We build coaters, gas analysers and load locks, and we buy in the high-vacuum pump for each one.
We want our own turbomolecular pump with its controller attached.

1. Volume is 1,000 a year. The works cost aim is 1,900 euros, complete and tested.
2. The inlet is on top: ISO-K DN100 (ISO 1609), clamped with claws. The outlet is at the side: KF25 (ISO 2861). The pump works upright, and also stands on a bench.
3. Pumping speed for nitrogen is at least 130 l/s, and ultimate pressure is 5 × 10⁻⁷ mbar or better.
4. Our small dry backing pumps may hold the outlet at up to 3 mbar.
5. It pumps air, nitrogen and argon. No oil or grease may face the chamber.
6. Leakage from outside is below 1 × 10⁻⁷ mbar l/s.
7. Height is at most 235 mm. Footprint is at most 190 × 165 mm with the controller and ports, cables unplugged.
8. Mass is at most 9 kg, so that one person can lift it to a chamber.
9. The supply is 24 V DC, 150 W at most, through our four-pin plug with a 14 mm coupling nut.
10. Remote control is by a 15-pin D-sub socket with jack screws: start, standby and RS-485. The front shows power, status and fault.
11. Room temperature is 10 to 35 °C. The inlet flange is baked at 90 °C.
12. Our fan kit bolts to two M4 threads 18 mm apart underneath. The controller switches it through a three-pin M8 socket.
13. Operators let in dry gas through an M10 × 1 port while the rotor still turns. That must not damage the pump.
14. It runs at least 8,000 hours between services, which our own workshop does.

# The design

**1. What the gas demands**

Nitrogen molecules move at about 470 m/s at room temperature, so the blades need a comparable speed. A 97 mm rotor fits the DN100 inlet. At 60,000 rpm its tips run at 0.0485 m × 6,283 rad/s = 305 m/s. The top blades leave an annulus of π(48.5² − 27.5²) = 50 cm². At 11.8 l/s per cm² about 590 l/s of nitrogen arrives there, and the brief needs 22% of it.

Blades alone are the simplest rotor, but they need molecular flow at their exhaust, and 3 mbar is far too dense. I therefore put a drum under the blades, with helical drag channels outside and inside it. Their estimated compression is 5,000, so the last blades see about 3/5,000 = 6 × 10⁻⁴ mbar.

**2. Where the bearings and the controller go**

- **Bearing type.** Magnetic bearings need no grease, but they add coils, sensors, amplifiers and touchdown bearings. The cost aim decides for two greased hybrid ball bearings. Motor and bearings sit in the fore-vacuum, so no shaft crosses the wall.
- **Bearing position.** A bearing above the rotor would put grease at the inlet. Both bearings below the drum would leave the whole 120 mm rotor overhanging. Instead a column rises inside the rotor and carries the upper bearing, which gives 99.5 mm between bearing centres.
- **Controller.** Laid flat underneath, its 40 mm case would make the pump 250 mm high. On the side, the pump stays at 210 mm.

**3. A drum that grows at speed**

The rotor is one piece of forged 7075, with seven rows of 27 blades. The drum is 86 mm outside with a 3 mm wall. Its hoop stress at the outer radius is ρv² = 2,810 × 270² = 205 MPa, about half the yield I allow for a warm forging. That covers the plain drum only: stress at the bores and threaded balance holes, fatigue from starts and creep must be worked out before release. It widens by 205 × 43/71,700 = 0.12 mm in radius, and by about 0.07 mm with heat.

The outer drag gap is therefore 0.4 mm. The inner gap opens with speed, so it starts at 0.25 mm. Each side has twelve channels, 2.5 mm deep outside and 2 mm inside.

**4. Fixed vanes around a one-piece rotor**

Whole stator discs cannot pass the blades, so each disc is two halves slid in from the sides. Milling them would mean 14,000 finely vaned parts a year. I stamp them from 0.5 mm 5052 sheet and bend the vanes up from their spokes. Axial gaps to the blades are 1.0 to 1.35 mm.

Seven nested 6061 rings space the discs. The housing seats metal to metal on the base. A 3 mm O-ring squeezed to 2.4 mm presses the stack up to the housing's shoulder with an estimated 1.7 kN and takes up heights and heat.

**5. Holding 60,000 rpm softly**

- **Damping.** The upper outer ring floats in two O-rings. The lower one slides in a ground steel bush, which floats in two more. By estimate the spindle rocks below 750 Hz and bends above 1,300 Hz; it runs at 1,000 Hz.
- **Stops.** Metal stops limit radial movement at each bearing to 0.1 mm. Opposite movements shift the top blades by 0.1 + 67 × 0.2/99.5 = 0.23 mm, against a 0.7 mm tip gap.
- **Preload.** Two nested wave springs push up with about 40 N. Less the spindle's weight of 10 N, the upper bearing gets 30 N. A stop ring limits downward travel to 0.3 mm.
- **Rotor seat.** A 17-4PH sleeve surrounds the rotor's 20 mm pilot with 0.015 mm interference, so speed and heat tighten the fit. An M8 left-hand nut clamps hub, sleeve and bearing. At 12 N m it gives about 12/(0.2 × 0.008) = 7.5 kN. The nut is silvered, so it needs no grease.

**6. A light base and a poor heat path from the flange**

The base is 6061 and about 0.8 litre, or 2.2 kg. In steel it would weigh about 6.4 kg and take the pump to 12 kg. Aluminium also carries motor heat to the surface. Four grooves add 4 × 2 × 4 × 284 mm ≈ 91 cm² of cooling area.

The housing is 304. It conducts about a tenth as well as aluminium, so less bake heat reaches the base. Its 3 mm neck sees only 0.1 × 54/3 = 1.8 MPa from the atmosphere.

The foreline stub is a separate screwed piece. It reaches 81 mm from the axis, so turning it with the base would need 162 mm stock in place of 131 mm.

**7. Venting while the rotor turns**

Dry gas enters through a 0.3 mm orifice. Its 0.07 mm² passes about 12 mbar l/s from atmosphere, which brakes the rotor without a blast on the thin vanes.

**8. Making 1,000 a year**

- **Rotor:** forge, turn, five-axis mill, balance. The blade gaps are open to a cutter from outside.
- **Housing, base, carrier, drag stator, holder, cover, stub, spacers, nuts, stop ring:** turn, then mill or drill where needed. Bearing seats and their locating diameters are cut in one setting. Drag channels run out at both ends.
- **Shaft, sleeve, bush:** turn 17-4PH, harden, grind.
- **Stator halves:** stamp, with all vanes in one thickness.
- **Case halves, bracket:** extrude 6063. One die serves both case halves.
- **Saddle:** mill. **Panels, shim:** laser.
- **Trim ring:** turn and anodise blue.
- **Bought:** frameless 44 × 22 motor, bearings, wave springs, O-rings, feedthrough, thermistor, orifice, feet, sockets, lamps, screws. The drive board is made and populated as a four-layer board.

**9. Assembly**

1. Bond motor stator, thermistor and orifice into the base. Fit feedthrough, trim ring, stub and vent plug.
2. Fit the bearing holder from below with damping rings, bush, springs and stop ring.
3. Bond the magnet to the shaft, balance, press on the bearings, and lower the spindle in.
4. Fit the carrier with shim and damping rings, then the shaft nut.
5. Fit stack O-ring and drag stator, then the balanced rotor with its sleeve, then the rotor nut.
6. From below upward, slide in two stator halves and drop a spacer over them, seven times.
7. Lower the housing and tighten its eight M5 screws crosswise. Trim the balance, fit cover and feet, leak test.
8. Fit the saddle and controller, plug the harnesses, close the case, run in the grease.

**10. Check against the brief**

1. Cost: not costed; parts, assembly and test must be priced against the 1,900 euros. Ball bearings, stamped vanes and the shared case die serve it.
2. Flanges and position: met; 130 mm ISO-K100 on top, 40 mm KF25 at the side, four feet.
3. Speed and ultimate pressure: to be tested; estimates are 155 l/s and 1 × 10⁻⁷ mbar.
4. Outlet at 3 mbar: to be tested; laid out for 5 mbar.
5. Gases and grease: grease met by layout; all grease lies on the fore-vacuum side. Rotor heat with argon is to be tested.
6. Leakage: to be tested. The five outer seals are squeezed 23 to 25%.
7. Size: met; 210 of 235 mm high, 172.5 × 147 of 190 × 165 mm over case, stub and vent plug.
8. Mass: met as drawn; 7.8 of 9 kg, before any burst reinforcement.
9. Supply: power met; 120 W at run-up and 24 × 0.1 = 2.4 W for the fan leave 27.6 of the 150 W for drive losses. The socket suits four pins and a 14 mm nut; the buyer must confirm the plug's thread and pin order.
10. Remote control and lamps: met by the D-sub and three lamps; functions to be tested.
11. Room and bake: to be tested; laid out for 5 to 40 °C and 100 °C.
12. Fan kit: met for the two M4 threads 18 mm apart and the M8 socket; switching to be tested.
13. Venting: to be tested, through the port only.
14. Service: to be tested; bearings are estimated at 10,000 hours or more.

Points that stay open:

- With growth, heat, both bearings on their stops and 0.06 mm of fit play, the outer drag gap falls to 0.05 mm. Machining tolerances must be added to this sum, and the gap widened if they exceed the 0.05 mm.
- A sudden inrush through the inlet at full speed can wreck the vanes. The pump has no guard against it, so I must ask the buyer for an interlocked inlet valve.
- The lower bearing comes out from below, but the upper one needs the housing, stack, rotor and carrier off. The rotor is balanced again after either change; if the buyer's workshop can't do that, it needs a balancing instrument.

One risk I do not accept: the effect of a rotor burst or seizure on the housing and claws is not worked out. Before release, the housing wall, its eight screws to the base and the clamping must be sized, within the 9 kg, to hold every fragment and the full seizure torque, and must pass a test. The model doesn't have this change yet: its housing wall, screws and clamping are still not sized for a burst or seizure.

design.py (build123d, millimetres) builds the pieces and their assembly, and ends with product, the parts list, where each made piece names the folder of its shop programs. Its other words: bodies: what moves as one, the first standing still; joins: how the copies of a body hold; joints: a tree, each at 0 in the pose drawn; after: joints that move first; order: each copy with the way it comes from, and how far; show: about six seconds of the product at work; along: threaded on before the wire is fixed; yearly: how many are made in a year; spec: the ratings, loads, sizes and flows of such a product; harnesses: wires and cables with their ends, holds and runs, cut to length. Part 1 of 2:

FILE: design.py
"""Compound turbomolecular pump, ISO-K100 inlet and KF25 foreline, with its 24 V controller."""

from collections import namedtuple
from itertools import accumulate
from math import cos, radians, sin, tan

from build123d import *


PITCH = {2: 0.4, 2.5: 0.45, 3: 0.5, 4: 0.7, 5: 0.8, 6: 0.75, 8: 1, 10: 1, 20: 1}
CLEAR = {3: 3.4, 4: 4.5, 5: 5.5}  # clearance holes
EDGE, OVER = 0.5, 2  # chamfer on turned edges; thread beyond a screw's tip

VOLTS, WATTS, RPM, BAKE_C = 24, 120, 60000, 100

# Heights over the floor
BASE_Z, JOINT_Z, INLET_Z = 12, 90, 210
CARRIER_Z, DRUM_Z, STACK_Z = 80, 82, 123.5
LOWER_BEARING_Z, MOTOR_Z, UPPER_BEARING_Z, HUB_Z, NUT_Z = 32, 48, 132, 144, 168

# Body
BODY_R, NECK_R, THROAT_R = 65.5, 55.5, 49.5
SKIRT_H, CONE_TOP = 12, 101.5
BORE_R, CUP_R, SPIGOT_H = 52.5, 48, 8
FIT = 0.04  # radial play of spigots
STACK_CORD, STACK_GAP = 3, 2.4  # the housing seats on the base; an O-ring presses the stator stack up to its shoulder with about 1.7 kN
BOLT_R, BOLTS, BOLT_L, BOLT_HEAD, BOLT_SINK, BOLT_TAP = 57.5, 8, 80, 9.5, 5.5, 10  # M5, tightened to 5 N m
LIFT_TURN, LIFT_TAP = 56, 15  # two M5 threads in which housing screws jack the housing off
KIT_AT = [(-9, 56), (9, 56)]  # M4, for the bracket of a fan or water block
SEAL_R, SEAL_UP, SEAL_W = 51, 4, 2.8  # groove of the main O-ring
BAND_H, BAND_R, BAND_BORE_R, BAND_GAP = 11.5, 65.2, 63.6, 0.2
GROOVES, GROOVE_UP, GROOVE_PITCH, GROOVE_W, GROOVE_ARC = 4, 15.5, 7.5, 4, 256
GROOVE_DEEP, RUN_OUT_D = 4, 32
FOOT_D, FOOT_R = 12, 57
FEET, STUD_L = 4, 10

# Inlet: ISO-K100 (ISO 1609)
FLANGE_R, FLANGE_T, RECESS_R, RECESS_DEEP = 65, 12, 51, 4.5
CLAW_IN, CLAW_OUT, CLAW_DEEP, CLAW_FILLET = 57.5, 62.5, 2, 1.5
RING_DOWN, RING_R, RING_DEEP = 5, 1.5, 1  # groove for the retaining ring of a collar flange

# Foreline: KF25 (ISO 2861)
KF_R, KF_RIM, KF_RECESS_R, KF_RECESS_DEEP, KF_BACK = 20, 3, 13.1, 2.5, 15
PORT_UP, PORT_D, STUB_L = 62, 16, 19
PORT_SEAT, PORT_M, PORT_TAP_L, STUB_R, STUB_AF, STUB_THREAD_L = 62, 20, 11, 13.5, 24, 9.5  # tightened to 30 N m
STUB_FLAT_UP, STUB_FLAT_L, SPOT_D, PORT_SEAL_D, FACE_SEAL_DEEP = 3.5, 10.5, 28, 24.2, 1.15
STUB_COLLAR, PORT_MOUTH = 1, (20.2, 2)  # the plain collar inside the O-ring, and the counterbore that clears it
WAY_D, WAY_DOWN, WAY_DEEP, DUCT_D, DUCT_R = 14, 2, 38, 12, 30.5  # from the top of the inner drag stage to the stub
VENT_UP, VENT_SEAT, VENT_M, VENT_L, VENT_SPOT_D, VENT_SEAL, VENT_D, VENT_R = 56, 63, 10, 8, 15, (12.8, 0.75), 3, 43
JET_M, JET_L, JET_D = 4, 4, 0.3  # the vent lets in 12 mbar l/s, so that the rotor slows before the vanes are loaded

# Bottom cover, wiring room and feedthrough
COVER_R, COVER_T, COVER_SPIGOT, COVER_BOLT_R, COVER_BOLTS = 42, 4, 3, 37, 6
ROOM_R, ROOM_H, LOOM_R, SPLICE_UP, COVER_SEAL_DEEP = 30, 19, 22, (5.5, 9.5), 1.5
WELL_X, WELL_W, WELL_L, WELL_H = -23, 13, 20, 31
NTC_AT, NTC_D, NTC_HOLE, NTC_L = (-11, -22), 3, 3.1, 11
FLAT_X, FEED_UP, FEED_BORE, FEED_D, FEED_T, FEED_BOLT_R, FEED_PIN_R, FEED_PIN_L = -60, 21, 12, 30, 3, 11.75, 3.2, 4

# Spindle: it rocks on its rubber rings below 750 Hz and bends above 1300 Hz
Bearing, Nut = namedtuple("Bearing", "bore outside width ball balls shoulder"), namedtuple("Nut", "thread collar flats height key")
LOW, HIGH = Bearing(8, 22, 7, 3.5, 12, 11), Bearing(12, 24, 6, 3, 15, 15)  # 708 and 71901
SHAFT_NUT, ROTOR_NUT, NUT_FLAT_L = Nut(6, 12, 10, 15, 3), Nut(8, 17, 13, 10, 4), 5  # 3 and 12 N m, against a hexagon key in the shaft's end
TRIM_R, TRIM_T, TRIM_HOLE_R = 12, 4, 8.75  # balancing disc on the shaft nut
SEAT_PLAY, DAMPER_DEEP, DAMPER_W, DAMPER_PITCH = 0.1, 1.33, 2, 3
SHIM_T, SHIM_BORE, SHIM_D, WAVE_H, STOP_T, STOP_BORE, END_FLOAT = 0.5, 20, 23.8, 1.8, 0.8, 15, 0.3
WAVE_SPRINGS, WAVE_T = 2, 0.3  # nested; together they press with about 40 N, and with their rated 60 N at the stop
BUSH_PLAY, BUSH_FLOOR = 0.01, 1
HOLDER_R, HOLDER_FLANGE_R, HOLDER_T, HOLDER_BOLT_R, HOLDER_BOLTS, GUARD_WALL = 15, 22.5, 4, 18.75, 4, 2
MOTOR_R, MOTOR_BORE_R, MOTOR_H, WINDING_R, WINDING_H = 22, 11.5, 22, 19.5, 7
MAGNET_R, MAGNET_BORE, MAGNET_H, GLUE_LINE = 10.5, 12, 26, 0.025
SHAFT_R, HUB_D, HUB_PLAY, TIGHT, RELIEF_W = 9, 12, 0.03, 0.002, 2
PILOT_R, PILOT_H, PILOT_TIGHT = 10, 4.5, 0.015  # the rotor's pilot stands inside the steel sleeve: speed and heat tighten it
SLEEVE_R, ROOF_R, ROOF_T, ROOF_GAP, RIM_H = 9, 12, 2, 0.5, 4
CARRIER_T, CARRIER_SPIGOT, CARRIER_BOLT_R, CARRIER_BOLTS, CARRIER_HEAD = 6, 3, 28.5, 4, 8
COLUMN_R, COLUMN_BORE_R, BLEED_R, BLEED_D = 17, 13, 19, 3

# Rotor and stator stack
TIP_R, BLADES, BLADE_T, HOLLOW_R, TOP_ROW = 48.5, 27, 0.8, 14, (9, 43)
Stage = namedtuple("Stage", "name pitch root lift height blade vane vents")  # lift: from the stator's seat to the row above it
UPPER = Stage("Upper", 14, 27.5, 5.5, 7.5, 37, 33, 0)
MIDDLE = Stage("Middle", 11.5, 32, 4.5, 6, 28, 25, 4)
LOWER = Stage("Lower", 9, 37, 3.8, 4.2, 20, 18, 0)
STAGES = [LOWER] * 3 + [MIDDLE] * 2 + [UPPER] * 2
*STATOR_Z, SHOULDER_Z = accumulate((s.pitch for s in STAGES), initial=STACK_Z)
SHEET_T, VANES, SLOT, SPOKE_W, BEND_R, BEND_FROM, INNER_RIM, HUB_GAP = 0.5, 16, 0.7, 1.2, 0.5, 0.3, 3, 0.8
SPACER_R, STATOR_R, STEP_R, NEST, SPACER_VENT_D, FIRST_VANE, VANE_STEP = 49.2, 51.2, 51.4, 2, 3, -87, 11
DRUM_R, DRUM_WALL, DRUM_H, DISC_T, BELL_R = 43, 3, 38, 6, 19
BALANCE_R, BELL_BALANCE_R, BALANCE_HOLES, BALANCE_TAP = 11, 26, 6, 6  # M3; the built pump is trimmed in the hub and on the shaft nut

# Drag stages: down the outside of the drum and up its inside; speed widens the drum by 0.12
DRAG_R, INNER_DRAG_R, DRAG_H, INNER_DRAG_H = DRUM_R + 0.4, DRUM_R - DRUM_WALL - 0.25, 37, 32
CHANNELS, LEAD, CHANNEL_W, DEEP, INNER_DEEP = 12, 72, 4, 2.5, 2

# Controller
CASE_X, CASE_W, CASE_H, CASE_L, FRONT_Y, CORNER_R = -67, 40, 92, 72, -40, 2
PANEL_T, PORT_IN, LINE_W = 2, 3.5, 0.8
WALL, LEG, LAP, BOSS, PORT_TAP, BOARD_T, CABLE_D, DSUB_LOCK = 3, 2.6, 2, 6, 8, 1.6, 16, 4.94
BOARD_L, BOARD_H = CASE_L - 0.4, CASE_H - 2 * LEG - 0.4
DSUB_AT, DSUB_CUT, JACK_PITCH = (6.1, 17.3), (11.4, 27.8, 2), 33.3  # from the panel's middle; DA-15 (IEC 60807), rear-mount window 1 shorter to leave a web
LAMP_X, LAMP_UP, LAMP_PITCH, LAMP_D, LAMPS = -5.8, 26, 9.5, 3, ("Green", "Yellow", "Red")
FAN_AT, FAN_D, FAN_PINS = (LAMP_X, -6), 10, [(1.7, 0), (-1.7, 0), (0, 1.7)]  # M8 (IEC 61076-2-104), contacts 1, 3 and 4
SUPPLY_AT, SUPPLY_D, SUPPLY_SQUARE = (1, -24.5), 12, 15
BRACKET_H, BRACKET_L, EAR_W, EAR_T, EAR_PITCH, SADDLE_T, SADDLE_R = 2 * FEED_UP, 84, 11, 2.5, 32, 11.5, BODY_R + 0.7
BRACKET_T, SADDLE_GRID, CASE_GRID, WINDOW_D, M4_TAP, M3_TAP, EAR_TAP = 2, (28, 30), (54, 22), 31, 9, 7, 7
SUNK = {2.5: (2.9, 5.5, 4.7), 4: (4.5, 8.4, 7.5)}  # clearance hole, countersink and head of DIN 965

# Sizes that follow
BASE_H, HOUSING_H, FLOOR_UP = JOINT_Z - BASE_Z, INLET_Z - JOINT_Z, CARRIER_Z - BASE_Z
MOTOR_UP, TOP_SEAT_UP = MOTOR_Z - BASE_Z, UPPER_BEARING_Z - CARRIER_Z
MOTOR_FLOOR_UP, LIP_UP, CARRIER_H = MOTOR_UP - WINDING_H - 3, TOP_SEAT_UP + HIGH.width + SHIM_T, HUB_Z - ROOF_T - ROOF_GAP - CARRIER_Z
SHAFT_Z, MAGNET_Z, SLEEVE_Z = LOWER_BEARING_Z + LOW.width, MOTOR_Z + (MOTOR_H - MAGNET_H) / 2, UPPER_BEARING_Z + HIGH.width
BUSH_R, SEAT_R, SPRING_DOWN = HIGH.outside / 2, HIGH.outside / 2 + SEAT_PLAY, -STOP_T - WAVE_H
BUSH_DOWN, HOLDER_DOWN, GUARD_DOWN = SPRING_DOWN - BUSH_FLOOR, BASE_Z + ROOM_H - LOWER_BEARING_Z, BASE_Z + COVER_SPIGOT + 0.5 - LOWER_BEARING_Z
MAGNET_TOP, JOURNAL_UP, NUT_UP, SLEEVE_H = MAGNET_Z + MAGNET_H - SHAFT_Z, UPPER_BEARING_Z - SHAFT_Z, NUT_Z - SHAFT_Z, HUB_Z - SLEEVE_Z
TAIL_DOWN, NOSE_UP, TRIM_UP = -LOW.width - SHAFT_NUT.height - EDGE, NUT_UP + ROTOR_NUT.height + 1, SHAFT_NUT.height - NUT_FLAT_L
VENT_WAY, VENT_RISER, DUCT_DEEP = VENT_SEAT - VENT_R + VENT_D, FLOOR_UP - VENT_UP + VENT_D, FLOOR_UP - PORT_UP + WAY_DOWN
DRAG_SEAT_UP, DRAG_TOP = JOINT_Z + SPIGOT_H + STACK_GAP - DRUM_Z, STACK_Z - DRUM_Z
ROWS = [(z + s.lift - DRUM_Z, s.root, *((s.height, s.blade) if z < STATOR_Z[-1] else TOP_ROW)) for z, s in zip(STATOR_Z, STAGES)]
VANE_TURNS = [FIRST_VANE + k * VANE_STEP for k in range(VANES)]
ROTOR_H, NECK_DEEP = ROWS[-1][0] + ROWS[-1][2], SLOT + INNER_RIM + HUB_GAP
SADDLE_X, SADDLE_L, EAR_X = CASE_X + BRACKET_T, BRACKET_L - 2 * EAR_T, CASE_X + EAR_W / 2
LAMP_AT = [(LAMP_X, LAMP_UP - k * LAMP_PITCH) for k in range(len(LAMPS))]
JACK_AT = [(DSUB_AT[0], DSUB_AT[1] + side * JACK_PITCH / 2) for side in (1, -1)]
CORNER_GRID = (CASE_W - 2 * PORT_IN, CASE_H - 2 * PORT_IN)
CABLE_AT = (-FRONT_Y - CASE_L / 2, FEED_UP - CASE_H / 2)  # the feedthrough's axis, from the middle of the case's side

# Turned outlines: (radius, height), from below upward
BASE_OUT = [(BODY_R - EDGE, 0), (BODY_R, EDGE), (BODY_R, BASE_H - BAND_H), (BAND_BORE_R - FIT, BASE_H - BAND_H), (BAND_BORE_R - FIT, BASE_H),
            (BORE_R - FIT, BASE_H), (BORE_R - FIT, BASE_H + SPIGOT_H - EDGE), (BORE_R - FIT - EDGE, BASE_H + SPIGOT_H)]
BASE_LOWER = [(ROOM_R + SEAL_W, 0), (ROOM_R + SEAL_W, COVER_SEAL_DEEP), (ROOM_R, COVER_SEAL_DEEP), (ROOM_R, ROOM_H), (HOLDER_R, ROOM_H)]
BASE_UPPER = [(HOLDER_R, MOTOR_FLOOR_UP), (WINDING_R + 1, MOTOR_FLOOR_UP), (WINDING_R + 1, MOTOR_UP), (MOTOR_R, MOTOR_UP), (MOTOR_R, FLOOR_UP),
              (CUP_R, FLOOR_UP), (CUP_R, BASE_H + SPIGOT_H)]
HOUSING_CONE = [(BODY_R - EDGE, 0), (BODY_R, EDGE), (BODY_R, SKIRT_H), (NECK_R, CONE_TOP), (NECK_R, HOUSING_H - FLANGE_T)]
HOUSING_RIM = [(FLANGE_R, HOUSING_H - FLANGE_T), (FLANGE_R, HOUSING_H - EDGE), (FLANGE_R - EDGE, HOUSING_H)]
HOUSING_BORE = [(BORE_R + 0.7, 0), (BORE_R, 2), (BORE_R, SHOULDER_Z - JOINT_Z)]
HOUSING_THROAT = [(THROAT_R, SHOULDER_Z - JOINT_Z), (THROAT_R, HOUSING_H - RECESS_DEEP), (RECESS_R, HOUSING_H - RECESS_DEEP), (RECESS_R, HOUSING_H)]
CARRIER_LOWER = [(MOTOR_R - 0.3, -CARRIER_SPIGOT), (MOTOR_R - 0.02, EDGE - CARRIER_SPIGOT), (MOTOR_R - 0.02, 0), (INNER_DRAG_R, 0)]
CARRIER_UPPER = [(INNER_DRAG_R, INNER_DRAG_H), (COLUMN_R, INNER_DRAG_H), (COLUMN_R, CARRIER_H - 1), (COLUMN_R - 1, CARRIER_H)]
CARRIER_IN = [(MOTOR_R - 1.2, -CARRIER_SPIGOT), (MOTOR_R - 1.2, 0), (COLUMN_BORE_R, 0), (COLUMN_BORE_R, TOP_SEAT_UP - 3),
              (SEAT_R, TOP_SEAT_UP - 1), (SEAT_R, LIP_UP), (SLEEVE_R + 0.5, LIP_UP), (SLEEVE_R + 0.5, CARRIER_H)]
HOLDER_LOWER = [(HOLDER_R, GUARD_DOWN), (HOLDER_R, HOLDER_DOWN - HOLDER_T), (HOLDER_FLANGE_R, HOLDER_DOWN - HOLDER_T)]
HOLDER_UPPER = [(HOLDER_FLANGE_R, HOLDER_DOWN), (HOLDER_R - 0.02, HOLDER_DOWN), (HOLDER_R - 0.02, LOW.width - EDGE), (HOLDER_R - 0.3, LOW.width)]
HOLDER_GUARD = [(HOLDER_R - GUARD_WALL, GUARD_DOWN), (HOLDER_R - GUARD_WALL, HOLDER_DOWN - HOLDER_T), (STOP_BORE / 2, HOLDER_DOWN - HOLDER_T)]
HOLDER_SEAT = [(STOP_BORE / 2, BUSH_DOWN), (SEAT_R, BUSH_DOWN), (SEAT_R, LOW.width)]
BUSH_OUT = [(BUSH_R - EDGE, BUSH_DOWN), (BUSH_R, BUSH_DOWN + 1), (BUSH_R, LOW.width)]
BUSH_IN = [(STOP_BORE / 2, BUSH_DOWN), (STOP_BORE / 2, SPRING_DOWN), *(((LOW.outside + BUSH_PLAY) / 2, z) for z in (SPRING_DOWN, LOW.width))]
DRAG_OUT = [(CUP_R - FIT - EDGE, 0), (CUP_R - FIT, EDGE), (CUP_R - FIT, DRAG_SEAT_UP), (BORE_R - 0.2, DRAG_SEAT_UP), (BORE_R - 0.2, DRAG_TOP - NEST),
            (STEP_R, DRAG_TOP - NEST), (STEP_R, DRAG_TOP)]
DRAG_IN = [(DRAG_R, 0), (DRAG_R, DRAG_H), (SPACER_R, DRAG_H), (SPACER_R, DRAG_TOP)]
COVER_OUT = [(COVER_R - EDGE, -COVER_T), (COVER_R, EDGE - COVER_T), (COVER_R, 0), (ROOM_R - FIT, 0), (ROOM_R - FIT, COVER_SPIGOT - EDGE), (ROOM_R - FIT - EDGE, COVER_SPIGOT)]
STUB_OUT = [(PORT_M / 2 - 0.7, -STUB_THREAD_L), (PORT_M / 2, 0.7 - STUB_THREAD_L), (PORT_M / 2, 0), (STUB_R, 0),
            (STUB_R, STUB_L - KF_RIM - (KF_R - STUB_R) * tan(radians(KF_BACK))), (KF_R, STUB_L - KF_RIM), (KF_R, STUB_L)]
STUB_IN = [(PORT_D / 2, -STUB_THREAD_L), (PORT_D / 2, STUB_L - KF_RECESS_DEEP), (KF_RECESS_R, STUB_L - KF_RECESS_DEEP), (KF_RECESS_R, STUB_L)]
SLEEVE_OUT = [(HIGH.shoulder / 2, 0), (SLEEVE_R, 1.5), (SLEEVE_R, SLEEVE_H - ROOF_T), (ROOF_R, SLEEVE_H - ROOF_T), (ROOF_R, SLEEVE_H + RIM_H)]
SLEEVE_IN = [(HIGH.bore / 2, 0), (HIGH.bore / 2, SLEEVE_H), (PILOT_R, SLEEVE_H), (PILOT_R, SLEEVE_H + RIM_H)]
PILOT_OUT = [(PILOT_R - 0.3, HUB_Z - DRUM_Z), *((PILOT_R + PILOT_TIGHT / 2, HUB_Z - DRUM_Z + up) for up in (EDGE, PILOT_H))]
STOP_OUT = [(STOP_BORE / 2 + 1.1, SPRING_DOWN + END_FLOAT), (STOP_BORE / 2 + 1.1, -STOP_T), (LOW.outside / 2 - FIT, -STOP_T), (LOW.outside / 2 - FIT, 0)]

# Turned grooves: (root radius, from, to)
MAIN_GROOVE = (SEAL_R, BASE_H + SEAL_UP - SEAL_W / 2, BASE_H + SEAL_UP + SEAL_W / 2)
HOLDER_DAMPERS, CARRIER_DAMPERS = ([(BUSH_R + DAMPER_DEEP, up - DAMPER_W / 2, up + DAMPER_W / 2) for side in (-1, 1) for up in [seat + (b.width + side * DAMPER_PITCH) / 2]]
                                   for b, seat in ((LOW, 0), (HIGH, TOP_SEAT_UP)))
SHAFT_RELIEFS = [(nut.thread / 2 - 0.8 * PITCH[nut.thread], z, z + RELIEF_W) for nut, z in ((SHAFT_NUT, EDGE - LOW.width - RELIEF_W), (ROTOR_NUT, NUT_UP - EDGE))]
STUB_RELIEF = (PORT_M / 2 - 0.7, -STUB_COLLAR - RELIEF_W, -STUB_COLLAR)
ROTOR_GAPS = [(root - NECK_DEEP, below, z) for below, (z, root, _, _) in zip([DRUM_H] + [z + height for z, _, height, _ in ROWS], ROWS)]

UP, DOWN, CUT = (Align.CENTER, Align.CENTER, Align.MIN), (Align.CENTER, Align.CENTER, Align.MAX), Mode.SUBTRACT
FLIP, FRONT, BACK = Rot(180, 0, 0), Rot(90, 0, 0), Rot(-90, 0, 0)
LEFT = Plane((0, 0, 0), x_dir=(0, 1, 0), z_dir=(-1, 0, 0)).location
PORT, VENT, FEED = Pos(0, -PORT_SEAT, PORT_UP) * FRONT, Pos(0, VENT_SEAT, VENT_UP) * BACK, Pos(FLAT_X, 0, FEED_UP) * LEFT  # on the base
BRACKET_WEB = Pos(SADDLE_X, 0, FEED_UP) * LEFT * FLIP
CABLE_WAY = Pos(0, CABLE_AT[0], -CABLE_AT[1]) * LEFT  # on a case half
SCREW_PORTS = [Pos(PORT_IN, y, z) * (BACK if y > 0 else FRONT) for y in (-CASE_L / 2, CASE_L / 2) for z in (-CORNER_GRID[1] / 2, CORNER_GRID[1] / 2)]


def circle_of(radius, count):
    """Places on a bolt circle, half a step off the x axis."""
    return [(radius * cos(radians(360 * (k + 0.5) / count)), radius * sin(radians(360 * (k + 0.5) / count))) for k in range(count)]


def corners(wide, high, at=(0, 0)):
    return [(at[0] + u * wide / 2, at[1] + v * high / 2) for u, v in ((-1, -1), (1, -1), (1, 1), (-1, 1))]


def on(face, places):
    return [face * Pos(x, y) for x, y in places]


def ear_places(length):
    return [Pos(EAR_X, side * length / 2, FEED_UP + up * EAR_PITCH / 2) * way for side, way in ((-1, FRONT), (1, BACK)) for up in (-1, 1)]


def shaft_outline(stock=0):
    """stock: what is left on the seats and the bearings' shoulders for grinding. Each seat is passed freely on the way to the next."""
    lower, magnet, upper, hub = (d / 2 + stock for d in (LOW.bore + TIGHT, MAGNET_BORE - 2 * GLUE_LINE, HIGH.bore + TIGHT, HUB_D - HUB_PLAY))
    tail, nose, slope = SHAFT_NUT.thread / 2, ROTOR_NUT.thread / 2, 2 * (0.3 + stock)
    start, step, end = EDGE - LOW.width, HUB_Z - SHAFT_Z, NUT_UP - EDGE
    return [(tail - EDGE, TAIL_DOWN), (tail, TAIL_DOWN + EDGE), (tail, start), (LOW.bore / 2 - 0.3, start), (lower, start + slope), (lower, -stock), (LOW.shoulder / 2, -stock),
            (LOW.shoulder / 2, 4), (magnet, 6), (magnet, MAGNET_TOP), (SHAFT_R, MAGNET_TOP), (SHAFT_R, JOURNAL_UP - 4), (HIGH.shoulder / 2, JOURNAL_UP - 1),
            (HIGH.shoulder / 2, JOURNAL_UP + stock), (upper, JOURNAL_UP + stock), (upper, step - EDGE), (hub, step), (hub, end - slope),
            (HUB_D / 2 - 0.3, end), (nose, end), (nose, NOSE_UP - EDGE), (nose - EDGE, NOSE_UP)]


def nut_outline(nut):
    r = nut.collar / 2
    disc = [(r, TRIM_UP - TRIM_T), (TRIM_R, TRIM_UP - TRIM_T), (TRIM_R, TRIM_UP), (r, TRIM_UP)] if nut is SHAFT_NUT else []
    return [(r - EDGE, 0), (r, EDGE), *disc, (r, nut.height - EDGE), (r - EDGE, nut.height)]


def spacer_outlines(stage):
    """The lip below gathers the stator's halves with its lead-in, and centres the ring on the one beneath."""
    height, outer, lip = stage.pitch - SHEET_T, BORE_R - FIT, STEP_R + 0.03
    return ([(outer, -NEST), (outer, height - NEST), (STEP_R, height - NEST), (STEP_R, height)],
            [(lip + EDGE, -NEST), (lip, 0.7 - NEST), (lip, 0), (SPACER_R, 0), (SPACER_R, height)])


def spacer_vents(stage):
    """The room behind the stack is pumped out at mid-height only, so that it is no bypass."""
    return [Rot(0, 0, 360 * k / stage.vents) * Pos(0, -BORE_R, (stage.pitch - SHEET_T - NEST) / 2) * FRONT for k in range(stage.vents)]


def turned(outside, inside=None):
    inside = inside or [(0, outside[0][1]), (0, outside[-1][1])]
    with BuildPart() as body:
        with BuildSketch(Plane.XZ):
            Polygon(*outside, *inside[::-1], align=None)
        revolve(axis=Axis.Z)
    return body.part


def tube(r0, r1, z0, z1):
    return turned([(max(r0, r1), z0), (max(r0, r1), z1)], [(min(r0, r1), z0), (min(r0, r1), z1)])


def drilled(d, depth):
    Cylinder(d / 2, depth, align=DOWN, mode=CUT)


def tapped(d, depth):
    drilled(d, depth)
    drilled(d - PITCH[d], depth + 2 * PITCH[d])


def countersunk(d, depth):
    CounterSinkHole(SUNK[d][0] / 2, SUNK[d][1] / 2, depth, 90)


# Made pieces
def make_housing():
    with BuildPart() as housing:
        with BuildSketch(Plane.XZ):
            Polygon(*HOUSING_CONE, *HOUSING_RIM, *(HOUSING_BORE + HOUSING_THROAT)[::-1], align=None)
            with Locations((FLANGE_R + RING_R - RING_DEEP, HOUSING_H - RING_DOWN)):
                Circle(RING_R, mode=CUT)
            with Locations(((CLAW_IN + CLAW_OUT) / 2, HOUSING_H - FLANGE_T)):
                RectangleRounded(CLAW_OUT - CLAW_IN, 2 * CLAW_DEEP, CLAW_FILLET, mode=CUT)
        revolve(axis=Axis.Z)
        with Locations(on(FLIP, circle_of(BOLT_R, BOLTS))):
            tapped(5, BOLT_TAP)
    return housing.part


def make_base():
    with BuildPart() as base:
        add(turned(BASE_OUT, BASE_LOWER + BASE_UPPER))
        add(tube(BORE_R, *MAIN_GROOVE), mode=CUT)
        with BuildSketch(*(Plane.XY.offset(GROOVE_UP + k * GROOVE_PITCH) for k in range(GROOVES))):  # cooling grooves
            with BuildLine(mode=Mode.PRIVATE) as path:
                CenterArc((0, 0), BODY_R - GROOVE_DEEP + RUN_OUT_D / 2, -GROOVE_ARC / 2, GROOVE_ARC)
            SlotArc(path.wire(), RUN_OUT_D)
        extrude(amount=GROOVE_W / 2, both=True, mode=CUT)
        with Locations(PORT):
            Cylinder(SPOT_D / 2, STUB_L, align=UP, mode=CUT)
            drilled(PORT_SEAL_D, FACE_SEAL_DEEP)
            drilled(*PORT_MOUTH)
            tapped(PORT_M, PORT_TAP_L)
            with Locations((0, -WAY_DOWN)):
                drilled(WAY_D, WAY_DEEP)
        with Locations((0, -DUCT_R, FLOOR_UP)):
            drilled(DUCT_D, DUCT_DEEP)
        with Locations(VENT):
            Cylinder(VENT_SPOT_D / 2, VENT_L, align=UP, mode=CUT)
            drilled(*VENT_SEAL)
            tapped(VENT_M, VENT_L + OVER)
            drilled(VENT_D, VENT_WAY)
        with Locations((0, VENT_R, FLOOR_UP)):
            tapped(JET_M, JET_L + OVER)
            drilled(JET_M - PITCH[JET_M], VENT_RISER)
        with Locations(FEED):
            Box(BRACKET_L, BRACKET_H, EAR_W, align=UP, mode=CUT)
            drilled(FEED_BORE, WELL_X - FLAT_X)
            with PolarLocations(FEED_BOLT_R, 4):
                tapped(3, M3_TAP)
            with Locations(corners(*SADDLE_GRID)):
                tapped(4, M4_TAP)
        with BuildSketch():  # well for the motor's leads
            with Locations((WELL_X, 0)):
                SlotOverall(WELL_L, WELL_W, rotation=90)
        extrude(amount=WELL_H, mode=CUT)
        with Locations(Pos(*NTC_AT, ROOM_H) * FLIP):
            drilled(NTC_HOLE, NTC_L)
        with Locations(on(FLIP, circle_of(BOLT_R, BOLTS))):
            CounterBoreHole(CLEAR[5] / 2, BOLT_HEAD / 2, BOLT_SINK, BASE_H)
        with Locations(FLIP), PolarLocations(BOLT_R, 2, -LIFT_TURN):
            CounterBoreHole(CLEAR[5] / 2, BOLT_HEAD / 2, BOLT_SINK, BASE_H - LIFT_TAP)
            drilled(5, BASE_H)
        with Locations(on(Pos(0, 0, ROOM_H) * FLIP, circle_of(HOLDER_BOLT_R, HOLDER_BOLTS))):
            drilled(3, MOTOR_FLOOR_UP - ROOM_H)
        with Locations(on(FLIP, circle_of(COVER_BOLT_R, COVER_BOLTS) + [(x, -y) for x, y in KIT_AT])):
            tapped(4, M4_TAP)
        with Locations(on(Pos(0, 0, FLOOR_UP), circle_of(CARRIER_BOLT_R, CARRIER_BOLTS))):
            tapped(4, M4_TAP)
        with Locations(on(FLIP, circle_of(FOOT_R, FEET))):
            tapped(4, STUD_L + OVER)
    return base.part


def make_band():
    """Anodised trim ring, bonded on the base and notched for the stub."""
    with BuildPart() as band:
        add(tube(BAND_BORE_R, BAND_R, 0, BAND_H - BAND_GAP))
        with Locations(Pos(0, 0, BAND_H - BASE_H) * PORT):
            Cylinder(SPOT_D / 2, STUB_L, mode=CUT)
    return band.part


def make_cover():
    with BuildPart() as cover:
        add(turned(COVER_OUT))
        with Locations(circle_of(COVER_BOLT_R, COVER_BOLTS)):
            drilled(CLEAR[4], COVER_T)
    return cover.part


def make_stub():
    with BuildPart() as stub:
        add(turned(STUB_OUT, STUB_IN))
        add(tube(STUB_R, *STUB_RELIEF), mode=CUT)
        with Locations((0, 0, STUB_FLAT_UP)), PolarLocations(STUB_AF / 2 + 2, 2):
            Box(4, 2 * STUB_R, STUB_FLAT_L, align=UP, mode=CUT)  # spanner flats
    return stub.part


def channel(r, wide, height, left=False):
    """One helical channel, from radius r outward; it runs out at both ends."""
    with BuildPart() as one:
        with BuildLine():
            Helix(LEAD, height + CHANNEL_W + 2, r, center=(0, 0, -CHANNEL_W - 1), lefthand=left)
        with BuildSketch(Plane.XZ), Locations((r, -CHANNEL_W - 1)):
            Rectangle(wide, CHANNEL_W, align=Align.MIN)
        sweep(is_frenet=True)
    return one.part


def make_carrier():
    """Holds the upper bearing. Its foot is the inner drag stator, whose left-handed channels lead the gas up inside the drum."""
    groove = channel(INNER_DRAG_R - INNER_DEEP, INNER_DEEP + 1, INNER_DRAG_H, left=True)
    with BuildPart() as carrier:
        add(turned(CARRIER_LOWER + CARRIER_UPPER, CARRIER_IN))
        add([tube(SEAT_R - 1, *damper) for damper in CARRIER_DAMPERS], mode=CUT)
        with Locations(on(Pos(0, 0, INNER_DRAG_H), circle_of(CARRIER_BOLT_R, CARRIER_BOLTS))):
            drilled(CLEAR[4], INNER_DRAG_H)
            drilled(CARRIER_HEAD, INNER_DRAG_H - CARRIER_T)
        with Locations((0, -DUCT_R, INNER_DRAG_H)):
            drilled(DUCT_D, INNER_DRAG_H)
        with Locations((BLEED_R, 0, INNER_DRAG_H)):  # the motor room is pumped out past the bearing
            drilled(BLEED_D, INNER_DRAG_H)
        with PolarLocations(0, CHANNELS):
            add(groove, mode=CUT)
    return carrier.part


def make_holder():
    """Comes out from below and frees the lower bearing; its skirt keeps the leads off the shaft nut."""
    with BuildPart() as holder:
        add(turned(HOLDER_LOWER + HOLDER_UPPER, HOLDER_GUARD + HOLDER_SEAT))
        add([tube(SEAT_R - 1, *damper) for damper in HOLDER_DAMPERS], mode=CUT)
        with Locations(circle_of(HOLDER_BOLT_R, HOLDER_BOLTS)):
            Hole(CLEAR[3] / 2)
    return holder.part


def make_bush():
    """The damping rings grip this bush; the lower outer ring slides in it, so that they take nothing from the spring."""
    return turned(BUSH_OUT, BUSH_IN)


def make_shaft():
    with BuildPart() as shaft:
        add(turned(shaft_outline()))
        add([tube(SHAFT_R, *groove) for groove in SHAFT_RELIEFS], mode=CUT)
        for end, key in ((Pos(0, 0, NOSE_UP), ROTOR_NUT.key), (Pos(0, 0, TAIL_DOWN) * FLIP, SHAFT_NUT.key)):
            add(end * hexagon(key, -key), mode=CUT)
            with Locations(end):
                drilled(key + 0.1, key + 1)
    return shaft.part


def make_sleeve():
    """Centres the rotor by its pilot and carries it on the upper inner ring. With the lower bearing out it rests on the carrier, and the blades stay free."""
    return turned(SLEEVE_OUT, SLEEVE_IN)


def make_stop_ring():
    """Lies between the wave springs and the lower outer ring; its collar lands in the bush before the blades reach the stators."""
    with BuildPart() as ring:
        add(turned(STOP_OUT))
        Hole(STOP_BORE / 2)
    return ring.part


def make_shaft_nut(size):
    """Right-handed below and left-handed on the rotor, so that drag tightens both. The rotor nut is silvered, and clamps with 5 kN or more: speed and cold shorten the hub."""
    with BuildPart() as nut:
        add(turned(nut_outline(size)))
        Hole(size.thread / 2)
        with BuildSketch(Plane.XY.offset(size.height)):
            Circle(size.collar)
            RegularPolygon(size.flats / 2, 6, major_radius=False, mode=CUT)
        extrude(amount=-NUT_FLAT_L, mode=CUT)
        if size is SHAFT_NUT:
            with PolarLocations(TRIM_HOLE_R, BALANCE_HOLES):
                Hole(1.5)
    return nut.part


def blade(z, root, height, angle):
    """Twisted so that every fibre is radial and speed can't bend it; the angle holds at mid-span. The upper edge leads: the rotor turns clockwise, seen from the inlet."""
    land, lean = BLADE_T / sin(radians(angle)) / 2, 2 / (root + TIP_R) / tan(radians(angle))
    with BuildPart() as one:
        for x in (root - NECK_DEEP + 1, TIP_R + 1):
            with BuildSketch(Plane.YZ.offset(x)):
                Polygon(*((lean * x * (height / 2 - up) + side, z + height / 2 + up) for side, up in corners(2 * land, height + 1)), align=None)
        loft(ruled=True)
        with Locations((0, 0, z)):
            Cylinder(TIP_R, height, align=UP, rotation=(0, 0, 180), mode=Mode.INTERSECT)
    return one.part


def make_rotor():
    hub = [(DRUM_R, 0), (DRUM_R, DRUM_H)]
    for (neck, below, _), (z, root, height, _) in zip(ROTOR_GAPS, ROWS):
        hub += [(neck, below), (neck, z), (root, z), (root, z + height)]
    with BuildPart() as rotor:
        add(turned(hub))
        with Locations(FLIP):
            drilled(2 * (DRUM_R - DRUM_WALL), DRUM_H - DISC_T)
            drilled(2 * BELL_R, HUB_Z + PILOT_H - DRUM_Z)
        add(turned(PILOT_OUT))
        with Locations((0, 0, ROTOR_H)):
            CounterBoreHole(HUB_D / 2, HOLLOW_R, DRUM_Z + ROTOR_H - NUT_Z)
        with Locations(Pos(0, 0, NUT_Z - DRUM_Z)), PolarLocations(BALANCE_R, BALANCE_HOLES):
            tapped(3, BALANCE_TAP)
        with Locations(Pos(0, 0, DRUM_H - DISC_T) * FLIP), PolarLocations(BELL_BALANCE_R, BALANCE_HOLES):
            tapped(3, BALANCE_TAP)
        blades = [blade(*row) for row in ROWS]
        with PolarLocations(0, BLADES, 180 / BLADES):
            add(blades)
    return rotor.part


def window(stage, inset=0):
    """The flat between two spokes, the first of which lies below the x axis; less a slot on three sides, it is the vane. The rim covers the blades' tip gap."""
    inner, outer = stage.root - SLOT + inset, TIP_R - inset
    return [(inner, 0), (outer, 0), *((r * cos(a), r * sin(a)) for r in (outer, inner) for a in [radians(VANE_STEP) - (SPOKE_W + inset) / r])]


def bend_length(stage):
    return radians(stage.vane) * (BEND_R + 0.38 * SHEET_T)


def make_stator(stage):
    """Half a disc: each vane is bent up from its spoke, against the lean of the rotor's blades."""
    (root, _), (tip, _), *far = window(stage, SLOT)
    hinge = Axis((0, BEND_FROM, SHEET_T + BEND_R), (1, 0, 0))
    with BuildPart() as vane:
        with Locations((root, 0, 0)):
            Box(tip - root, BEND_FROM, SHEET_T, align=Align.MIN)
        revolve(vane.faces().sort_by(Axis.Y)[-1], hinge, stage.vane)
        with BuildSketch(Plane(Pos(hinge.position) * Rot(stage.vane, 0, 0)).offset(-BEND_R)):
            Polygon((root, 0), (tip, 0), *((x, y - BEND_FROM - bend_length(stage)) for x, y in far), align=None)
        extrude(amount=-SHEET_T)
    with BuildPart() as half:
        with BuildSketch():
            Circle(STATOR_R)
            Circle(stage.root - SLOT - INNER_RIM, mode=CUT)
            Rectangle(BORE_R, 2 * BORE_R, align=(Align.MAX, Align.CENTER), mode=CUT)
            with Locations([Rot(0, 0, turn) for turn in VANE_TURNS]):
                Polygon(*window(stage), align=None, mode=CUT)
        extrude(amount=SHEET_T)
        with Locations([Rot(0, 0, turn) for turn in VANE_TURNS]):
            add(vane.part)
    return half.part


def make_spacer(stage):
    with BuildPart() as spacer:
        add(turned(*spacer_outlines(stage)))
        for vent in spacer_vents(stage):
            with Locations(vent):
                drilled(SPACER_VENT_D, BORE_R - TIP_R)
    return spacer.part


def make_drag_stator():
    """Its right-handed channels lead the gas down outside the drum."""
    groove = channel(DRAG_R - 1, DEEP + 1, DRAG_H)
    with BuildPart() as stator:
        add(turned(DRAG_OUT, DRAG_IN))
        with PolarLocations(0, CHANNELS):
            add(groove, mode=CUT)
    return stator.part


def saddle_section():
    with BuildSketch() as section:
        with Locations((SADDLE_X, 0)):
            Rectangle(SADDLE_T, SADDLE_L, align=(Align.MIN, Align.CENTER))
        Circle(SADDLE_R, mode=CUT)
        with Locations((SADDLE_X, 0)):
            Rectangle(FLAT_X - SADDLE_X, SADDLE_L, align=(Align.MIN, Align.CENTER))
        fillet(section.vertices().filter_by(lambda v: abs(v.X - FLAT_X) < 0.01), 9)
    return section.sketch


def make_saddle():
    with BuildPart() as saddle:
        extrude(saddle_section(), amount=BRACKET_H)
        with Locations(BRACKET_WEB * FLIP):
            drilled(WINDOW_D, EAR_W)
            with Locations(corners(*SADDLE_GRID)):
                countersunk(4, EAR_W)
        with Locations(ear_places(SADDLE_L)):
            tapped(4, EAR_TAP)
    return saddle.part


def make_bracket():
    with BuildPart() as bracket:
        with BuildSketch():
            with Locations((EAR_X, 0)):
                Rectangle(EAR_W, BRACKET_L)
            fillet(vertices(), EDGE)
            with Locations((EAR_X + BRACKET_T, 0)):
                Rectangle(EAR_W, SADDLE_L, mode=CUT)
        extrude(amount=BRACKET_H)
        with Locations(BRACKET_WEB):
            drilled(WINDOW_D, BRACKET_T)
            with Locations(corners(*CASE_GRID)):
                countersunk(2.5, BRACKET_T)
        with Locations(ear_places(BRACKET_L)):
            countersunk(4, EAR_T)
    return bracket.part


def case_section():
    """One extrusion gives both halves: x runs from the outer wall to the seam."""
    half, top, core = CASE_W / 2, CASE_H / 2, 2.5 - PITCH[2.5]
    with BuildSketch() as section:
        Polygon((0, 0), (WALL, 0), (WALL, top - BOSS), (BOSS, top - BOSS), (BOSS, top - LEG), (half, top - LEG), (half, top), (0, top), align=None)
        fillet(section.vertices().group_by(Axis.X)[0].sort_by(Axis.Y)[-1], CORNER_R)
        with Locations((BOSS + BOARD_T + 0.2, top - LEG)):
            Rectangle(1.5, 1.5, align=(Align.MIN, Align.MAX))  # the board's slot
        with Locations((half / 2, top), (half, top)):
            RegularPolygon(LINE_W / 2, 4, mode=CUT)
        with Locations((PORT_IN, top - PORT_IN)):  # open screw port
            Circle(core / 2, mode=CUT)
            Polygon((0, 0), (1.5, -4), (4, -1.5), align=None, mode=CUT)
        mirror(about=Plane.XZ)
        with Locations((half, top - LEG)):
            Rectangle(2 * LAP - 0.4, LEG / 2 - 0.1, align=(Align.CENTER, Align.MIN))
        with Locations((half, LEG - top)):
            Rectangle(2 * LAP, LEG / 2, align=(Align.CENTER, Align.MAX), mode=CUT)
    return section.sketch


def make_case_lid():
    with BuildPart() as lid:
        with BuildSketch(Plane.XZ):
            add(case_section())
        extrude(amount=CASE_L / 2, both=True)
        with Locations(SCREW_PORTS):
            drilled(2.5, PORT_TAP)
    return lid.part


def make_case_back():
    with BuildPart() as back:
        add(make_case_lid())
        with Locations(CABLE_WAY):
            drilled(CABLE_D, WALL)
            with Locations(corners(*CASE_GRID)):
                drilled(2.5, WALL)
    return back.part


def make_rear_panel():
    with BuildPart() as panel:
        with BuildSketch():
            RectangleRounded(CASE_W, CASE_H, CORNER_R)
        extrude(amount=PANEL_T)
        with Locations(on(Pos(0, 0, PANEL_T), corners(*CORNER_GRID))):
            countersunk(2.5, PANEL_T)
    return panel.part


SUPPLY_SCREW_AT, SUPPLY_PINS, FEED_PINS = corners(SUPPLY_SQUARE, SUPPLY_SQUARE, SUPPLY_AT), corners(4.6, 4.6), circle_of(FEED_PIN_R, 5)
PANEL_HOLES = [(LAMP_D + 0.1, LAMP_AT), (3.1, JACK_AT), (FAN_D + 0.2, [FAN_AT]), (SUPPLY_D + 0.4, [SUPPLY_AT]), (2.4, SUPPLY_SCREW_AT)]


def make_front_panel():
    with BuildPart() as panel:
        add(make_rear_panel())
        with BuildSketch():
            with Locations(DSUB_AT):
                RectangleRounded(*DSUB_CUT)
            for d, places in PANEL_HOLES:
                with Locations(places):
                    Circle(d / 2)
        extrude(amount=PANEL_T, mode=CUT)
    return panel.part


def make_board():
    with BuildPart() as board:
        Box(BOARD_L, BOARD_H, BOARD_T, align=UP)
        with Locations((CABLE_AT[0], -CABLE_AT[1])):
            Hole(CABLE_D / 2)
        with Locations([(DSUB_LOCK - CASE_L / 2, -up) for _, up in JACK_AT]):  # board locks of the remote socket
            Hole(1.6)
    return board.part


def make_shim():
    return tube(SHIM_BORE / 2, SHIM_D / 2, 0, SHIM_T)


# Bought pieces
def make_o_ring(bore, cord):
    with BuildPart() as ring:
        Torus((bore + cord) / 2, cord / 2)
    return ring.part


def hexagon(flats, height):
    with BuildPart() as prism:
        with BuildSketch():
            RegularPolygon(flats / 2, 6, major_radius=False)
        extrude(amount=height)
    return prism.part


def make_cap_screw(d, length, vented=False):
    head, height, key = {3: (5.5, 3, 2.5), 4: (7, 4, 3), 5: (8.5, 5, 4), 10: (14, 3, 5)}[d]  # ISO 4762; M10 x 1 is a plug, DIN 908
    with BuildPart() as screw:
        add(turned([(0.4 * d, -length), (d / 2, 0.1 * d - length), (d / 2, 0), (head / 2, 0), (head / 2, 0.9 * height), (head / 2 - 0.1 * height, height)]))
        add(Pos(0, 0, 0.4 * height) * hexagon(key, height), mode=CUT)
        if vented:
            Hole(0.5)
    return screw.part


def make_cross_screw(d, length):
    """Countersunk (DIN 965), or with a pan head (ISO 7045) in M2."""
    head, top = (SUNK[d][2] / 2, 0) if d in SUNK else (d, 0.8 * d)
    crown = [(d / 2, (d - SUNK[d][1]) / 2), (head, head - SUNK[d][1] / 2), (head, 0)] if d in SUNK else [(d / 2, 0), (head, 0), (head, 0.45 * top), (0.6 * head, top)]
    with BuildPart() as screw:
        add(turned([(0.4 * d, -length), (d / 2, 0.1 * d - length), *crown]))
        with BuildSketch(Plane.XZ, Plane.YZ):
            Polygon((-0.55 * d, top), (-0.15 * d, top - d / 2), (0.15 * d, top - d / 2), (0.55 * d, top), align=None)
        extrude(amount=0.11 * d, both=True, mode=CUT)
    return screw.part


def make_set_screw(d, length, bore):
    with BuildPart() as screw:
        add(tube(bore / 2, d / 2, -length, 0))
        add(hexagon(d / 2, -length / 2), mode=CUT)
    return screw.part


def make_nut(d, flats, height):
    with BuildPart() as nut:
        add(hexagon(flats, height))
        Hole(d / 2)
    return nut.part


def make_jack_screw():
    with BuildPart() as screw:
        add(hexagon(4.75, 4))
        Cylinder(2.84 / 2, 6, align=DOWN)  # 4-40 UNC
        with Locations((0, 0, 4)):
            drilled(2.84, 3.2)
    return screw.part


def make_foot():
    with BuildPart() as foot:
        Cylinder(FOOT_D / 2, BASE_Z, align=DOWN)
        fillet(foot.edges().sort_by(Axis.Z)[0], 2)
        drilled(FOOT_D - 2, 1.5)
    return foot.part


def make_foot_stud():
    return turned([(FOOT_D / 2 - 1, -1.5), (FOOT_D / 2 - 1, 0), (2, 0), (2, STUD_L)])


def make_inner_ring(size):
    race = (size.bore + size.outside) / 4
    with BuildPart() as ring:
        add(tube(size.bore / 2, race - size.ball / 3, 0, size.width))
        chamfer(ring.edges().filter_by(GeomType.CIRCLE).group_by(SortBy.RADIUS)[0], 0.3)
        with Locations((0, 0, size.width / 2)), PolarLocations(race, size.balls):
            Sphere(size.ball / 2)
    return ring.part


def make_outer_ring(size):
    race = (size.bore + size.outside) / 4
    with BuildPart() as ring:
        add(tube(race + size.ball / 3, size.outside / 2, 0, size.width))
        chamfer(ring.edges().filter_by(GeomType.CIRCLE).group_by(SortBy.RADIUS)[-1], 0.3)
        add([tube(race - size.ball / 3 + 0.2, race + size.ball / 3, z, z + 0.3) for z in (0.3, size.width - 0.6)])  # shields
        with Locations((0, 0, size.width / 2)):
            Torus(race, 0.51 * size.ball, mode=CUT)
    return ring.part


def make_wave_spring():
    wave = (WAVE_H - WAVE_SPRINGS * WAVE_T) / 2
    rims = [Edge.make_spline([(r * cos(radians(a)), r * sin(radians(a)), wave * (1 + cos(radians(3 * a)))) for a in range(0, 360, 10)], periodic=True) for r in (8.9, 10.8)]
    with BuildPart() as spring:
        extrude(Face.make_surface_from_curves(*rims), amount=WAVE_T, dir=(0, 0, 1))  # 2.06 high when free
    return spring.part


def make_motor_stator():
    with BuildPart() as stator:
        add(tube(MOTOR_BORE_R, MOTOR_R - GLUE_LINE, 0, MOTOR_H))
        add(tube(MOTOR_BORE_R + 1, WINDING_R, -WINDING_H, MOTOR_H + WINDING_H))
    return stator.part


def make_motor_magnet():
    return tube(MAGNET_BORE / 2, MAGNET_R, 0, MAGNET_H)


def make_thermistor():
    return turned([(NTC_D / 2, -1), (NTC_D / 2, NTC_L)])


def make_feedthrough():
    with BuildPart() as header:
        Cylinder(FEED_D / 2, FEED_T, align=UP)
        add(tube(7, 9.1, 0, FACE_SEAL_DEEP), mode=CUT)
        with PolarLocations(FEED_BOLT_R, 4):
            Hole(CLEAR[3] / 2)
        with Locations(on(Pos(0, 0, FEED_T / 2), FEED_PINS)):
            Cylinder(0.75, FEED_T + 2 * FEED_PIN_L)
    return header.part


def dsub_nose(inset):
    with BuildSketch() as nose:
        Trapezoid(25.4 - 2.4 * inset, 7.9 - 2 * inset, 80, rotation=-90)
        fillet(nose.vertices(), 2.2 - inset)
    return nose.sketch


def make_dsub_shell():
    with BuildPart() as shell:
        Box(12.6, 39.2, 5, align=DOWN)
        extrude(dsub_nose(0), amount=6)
        extrude(dsub_nose(0.5), amount=6, both=True, mode=CUT)
        with GridLocations(0, JACK_PITCH, 1, 2):
            Hole(2.84 / 2)
    return shell.part


def make_dsub_insert():
    with BuildPart() as insert:
        extrude(dsub_nose(0.5), amount=6, both=True)
        with Locations((0, 0, -5)):
            Box(12.6, 39.2, 4.5, align=DOWN)
        for x, count in ((-1.42, 8), (1.42, 7)):
            with Locations((x, 0, 6)), GridLocations(0, 2.77, 1, count):
                drilled(1.1, 5)
    return insert.part


def make_supply_shell():
    with BuildPart() as shell:
        with BuildSketch():
            RectangleRounded(20, 20, 2)
            with GridLocations(SUPPLY_SQUARE, SUPPLY_SQUARE, 2, 2):
                Circle(1.1, mode=CUT)
        extrude(amount=1.5)
        add(turned([(SUPPLY_D / 2, -6), (SUPPLY_D / 2, 0), (7, 0), (7, 7.5), (6.7, 8)]))
        with Locations((0, 0, 8)):
            CounterBoreHole(5.2, 6.3, 7)
    return shell.part


def make_supply_insert():
    with BuildPart() as insert:
        add(turned([(5.8, -7), (5.8, -6), (5.2, -6), (5.2, 1), (6.3, 1), (6.3, 7.8), (5.7, 7.8), (5.7, 2)]))
        add(make_supply_pins(), mode=CUT)
    return insert.part


def make_supply_pins():
    with BuildPart() as pins:
        with Locations(on(Pos(0, 0, -1), SUPPLY_PINS)):
            Cylinder(0.8, 16)
            Cylinder(1.3, 2)
        fillet(pins.edges().group_by(Axis.Z)[-1], 0.6)
    return pins.part


def make_fan_shell():
    return turned([(FAN_D / 2, -7), (FAN_D / 2, -2), (6.5, -2), (6.5, 0), (FAN_D / 2, 0), (FAN_D / 2, 7.6), (FAN_D / 2 - 0.4, 8)], [(4, -7), (4, -2), (3.6, -2), (3.6, -1), (4, -1), (4, 8)])


def make_fan_insert():
    with BuildPart() as insert:
        add(turned([(4, -7), (4, 1), (2.7, 1), (2.7, 7.5)]))
        add([make_fan_shell(), make_fan_contacts()], mode=CUT)
        with Locations(FAN_PINS):
            Hole(0.7)
    return insert.part


def make_fan_contacts():
    with BuildPart() as contacts:
        with Locations(FAN_PINS):
            add([tube(0.5, 0.7, -10, 7.2), tube(0.5, 1, -4, -3)])
    return contacts.part


def make_lamp():
    with BuildPart() as lamp:
        Cylinder(LAMP_D / 2, 4, align=UP)
        fillet(lamp.edges().sort_by(Axis.Z)[-1], 1.4)
        Cylinder(1.9, 1, align=DOWN)
        with GridLocations(0, 2.54, 1, 2):
            Box(0.5, 0.5, 4, align=DOWN)
    return lamp.part


# Places in the product
BASE = Pos(0, 0, BASE_Z)
CASE = Pos(CASE_X - CASE_W / 2, FRONT_Y + CASE_L / 2, BASE_Z + CASE_H / 2)
PANEL, REAR = CASE * Pos(0, -CASE_L / 2, 0) * FRONT, CASE * Pos(0, CASE_L / 2, 0) * BACK
OUTER = Pos(0, 0, PANEL_T)
BOARD = CASE * Pos(CASE_W / 2 - BOSS, 0, 0) * LEFT
DSUB, FAN, SUPPLY = PANEL * Pos(*DSUB_AT), PANEL * Pos(*FAN_AT), PANEL * OUTER * Pos(*SUPPLY_AT)


def stator_places(kind):
    return [Pos(0, 0, z) * Rot(0, 0, turn) for z, s in zip(STATOR_Z, STAGES) if s is kind for turn in (0, 180)]


def spacer_places(kind):
    return [Pos(0, 0, z + SHEET_T) for z, s in zip(STATOR_Z, STAGES) if s is kind]


def each(places, piece):
    return [place * piece for place in places]


if __name__ == "__main__":
    feet = on(BASE, circle_of(FOOT_R, FEET))
    assembly = Compound(children=[
        BASE * make_base(),  # Base-1
        Pos(0, 0, JOINT_Z) * make_housing(),  # Housing-1
        Pos(0, 0, JOINT_Z - BAND_H) * make_band(),  # Trim ring-1

        Pos(0, 0, JOINT_Z + SEAL_UP) * make_o_ring(2 * SEAL_R, 2),  # Housing O-ring-1
        *each(on(BASE * Pos(0, 0, BOLT_SINK) * FLIP, circle_of(BOLT_R, BOLTS)), make_cap_screw(5, BOLT_L)),  # Housing screw
        BASE * make_cover(),  # Bottom cover-1
        BASE * Pos(0, 0, COVER_SEAL_DEEP / 2) * make_o_ring(2 * ROOM_R, 2),  # Cover O-ring-1
        *each(on(BASE * Pos(0, 0, -COVER_T) * FLIP, circle_of(COVER_BOLT_R, COVER_BOLTS)), make_cap_screw(4, 10)),  # Cover screw
        *each(feet, make_foot()),  # Foot
        *each(feet, make_foot_stud()),  # Foot stud
        BASE * PORT * make_stub(),  # Foreline stub-1
        BASE * PORT * Pos(0, 0, -FACE_SEAL_DEEP / 2) * make_o_ring(PORT_M, 1.5),  # Stub O-ring-1
        BASE * VENT * make_cap_screw(VENT_M, VENT_L),  # Vent plug-1
        BASE * VENT * Pos(0, 0, -VENT_SEAL[1] / 2) * make_o_ring(VENT_M, 1),  # Vent O-ring-1
        Pos(0, VENT_R, CARRIER_Z) * make_set_screw(JET_M, JET_L, JET_D),  # Vent orifice-1
        BASE * FEED * make_feedthrough(),  # Feedthrough-1
        BASE * FEED * Pos(0, 0, FACE_SEAL_DEEP / 2) * make_o_ring(14, 1.5),  # Feedthrough O-ring-1
        *each([BASE * FEED * Pos(0, 0, FEED_T) * place for place in PolarLocations(FEED_BOLT_R, 4)], make_cap_screw(3, 8)),  # Feedthrough screw
        Pos(0, 0, MOTOR_Z) * make_motor_stator(),  # Motor stator-1
        Pos(0, 0, MAGNET_Z) * make_motor_magnet(),  # Motor magnet-1
        BASE * Pos(*NTC_AT, ROOM_H) * make_thermistor(),  # Thermistor-1
        Pos(0, 0, SHAFT_Z) * make_shaft(),  # Shaft-1
        Pos(0, 0, LOWER_BEARING_Z) * make_inner_ring(LOW),  # Lower bearing inner ring-1
        Pos(0, 0, LOWER_BEARING_Z) * make_outer_ring(LOW),  # Lower bearing outer ring-1
        Pos(0, 0, UPPER_BEARING_Z) * make_inner_ring(HIGH),  # Upper bearing inner ring-1
        Pos(0, 0, UPPER_BEARING_Z) * make_outer_ring(HIGH),  # Upper bearing outer ring-1
        *each([Pos(0, 0, LOWER_BEARING_Z + z + DAMPER_W / 2) for _, z, _ in HOLDER_DAMPERS], make_o_ring(2 * BUSH_R, 1.5)),  # Lower damping O-ring
        *each([Pos(0, 0, CARRIER_Z + z + DAMPER_W / 2) for _, z, _ in CARRIER_DAMPERS], make_o_ring(HIGH.outside, 1.5)),  # Upper damping O-ring
        Pos(0, 0, SLEEVE_Z) * make_shim(),  # Shim-1
        Pos(0, 0, LOWER_BEARING_Z) * make_holder(),  # Bearing holder-1
        *each(on(BASE * Pos(0, 0, ROOM_H - HOLDER_T) * FLIP, circle_of(HOLDER_BOLT_R, HOLDER_BOLTS)), make_cap_screw(3, 10)),  # Holder screw
        Pos(0, 0, LOWER_BEARING_Z) * make_bush(),  # Sliding bush-1
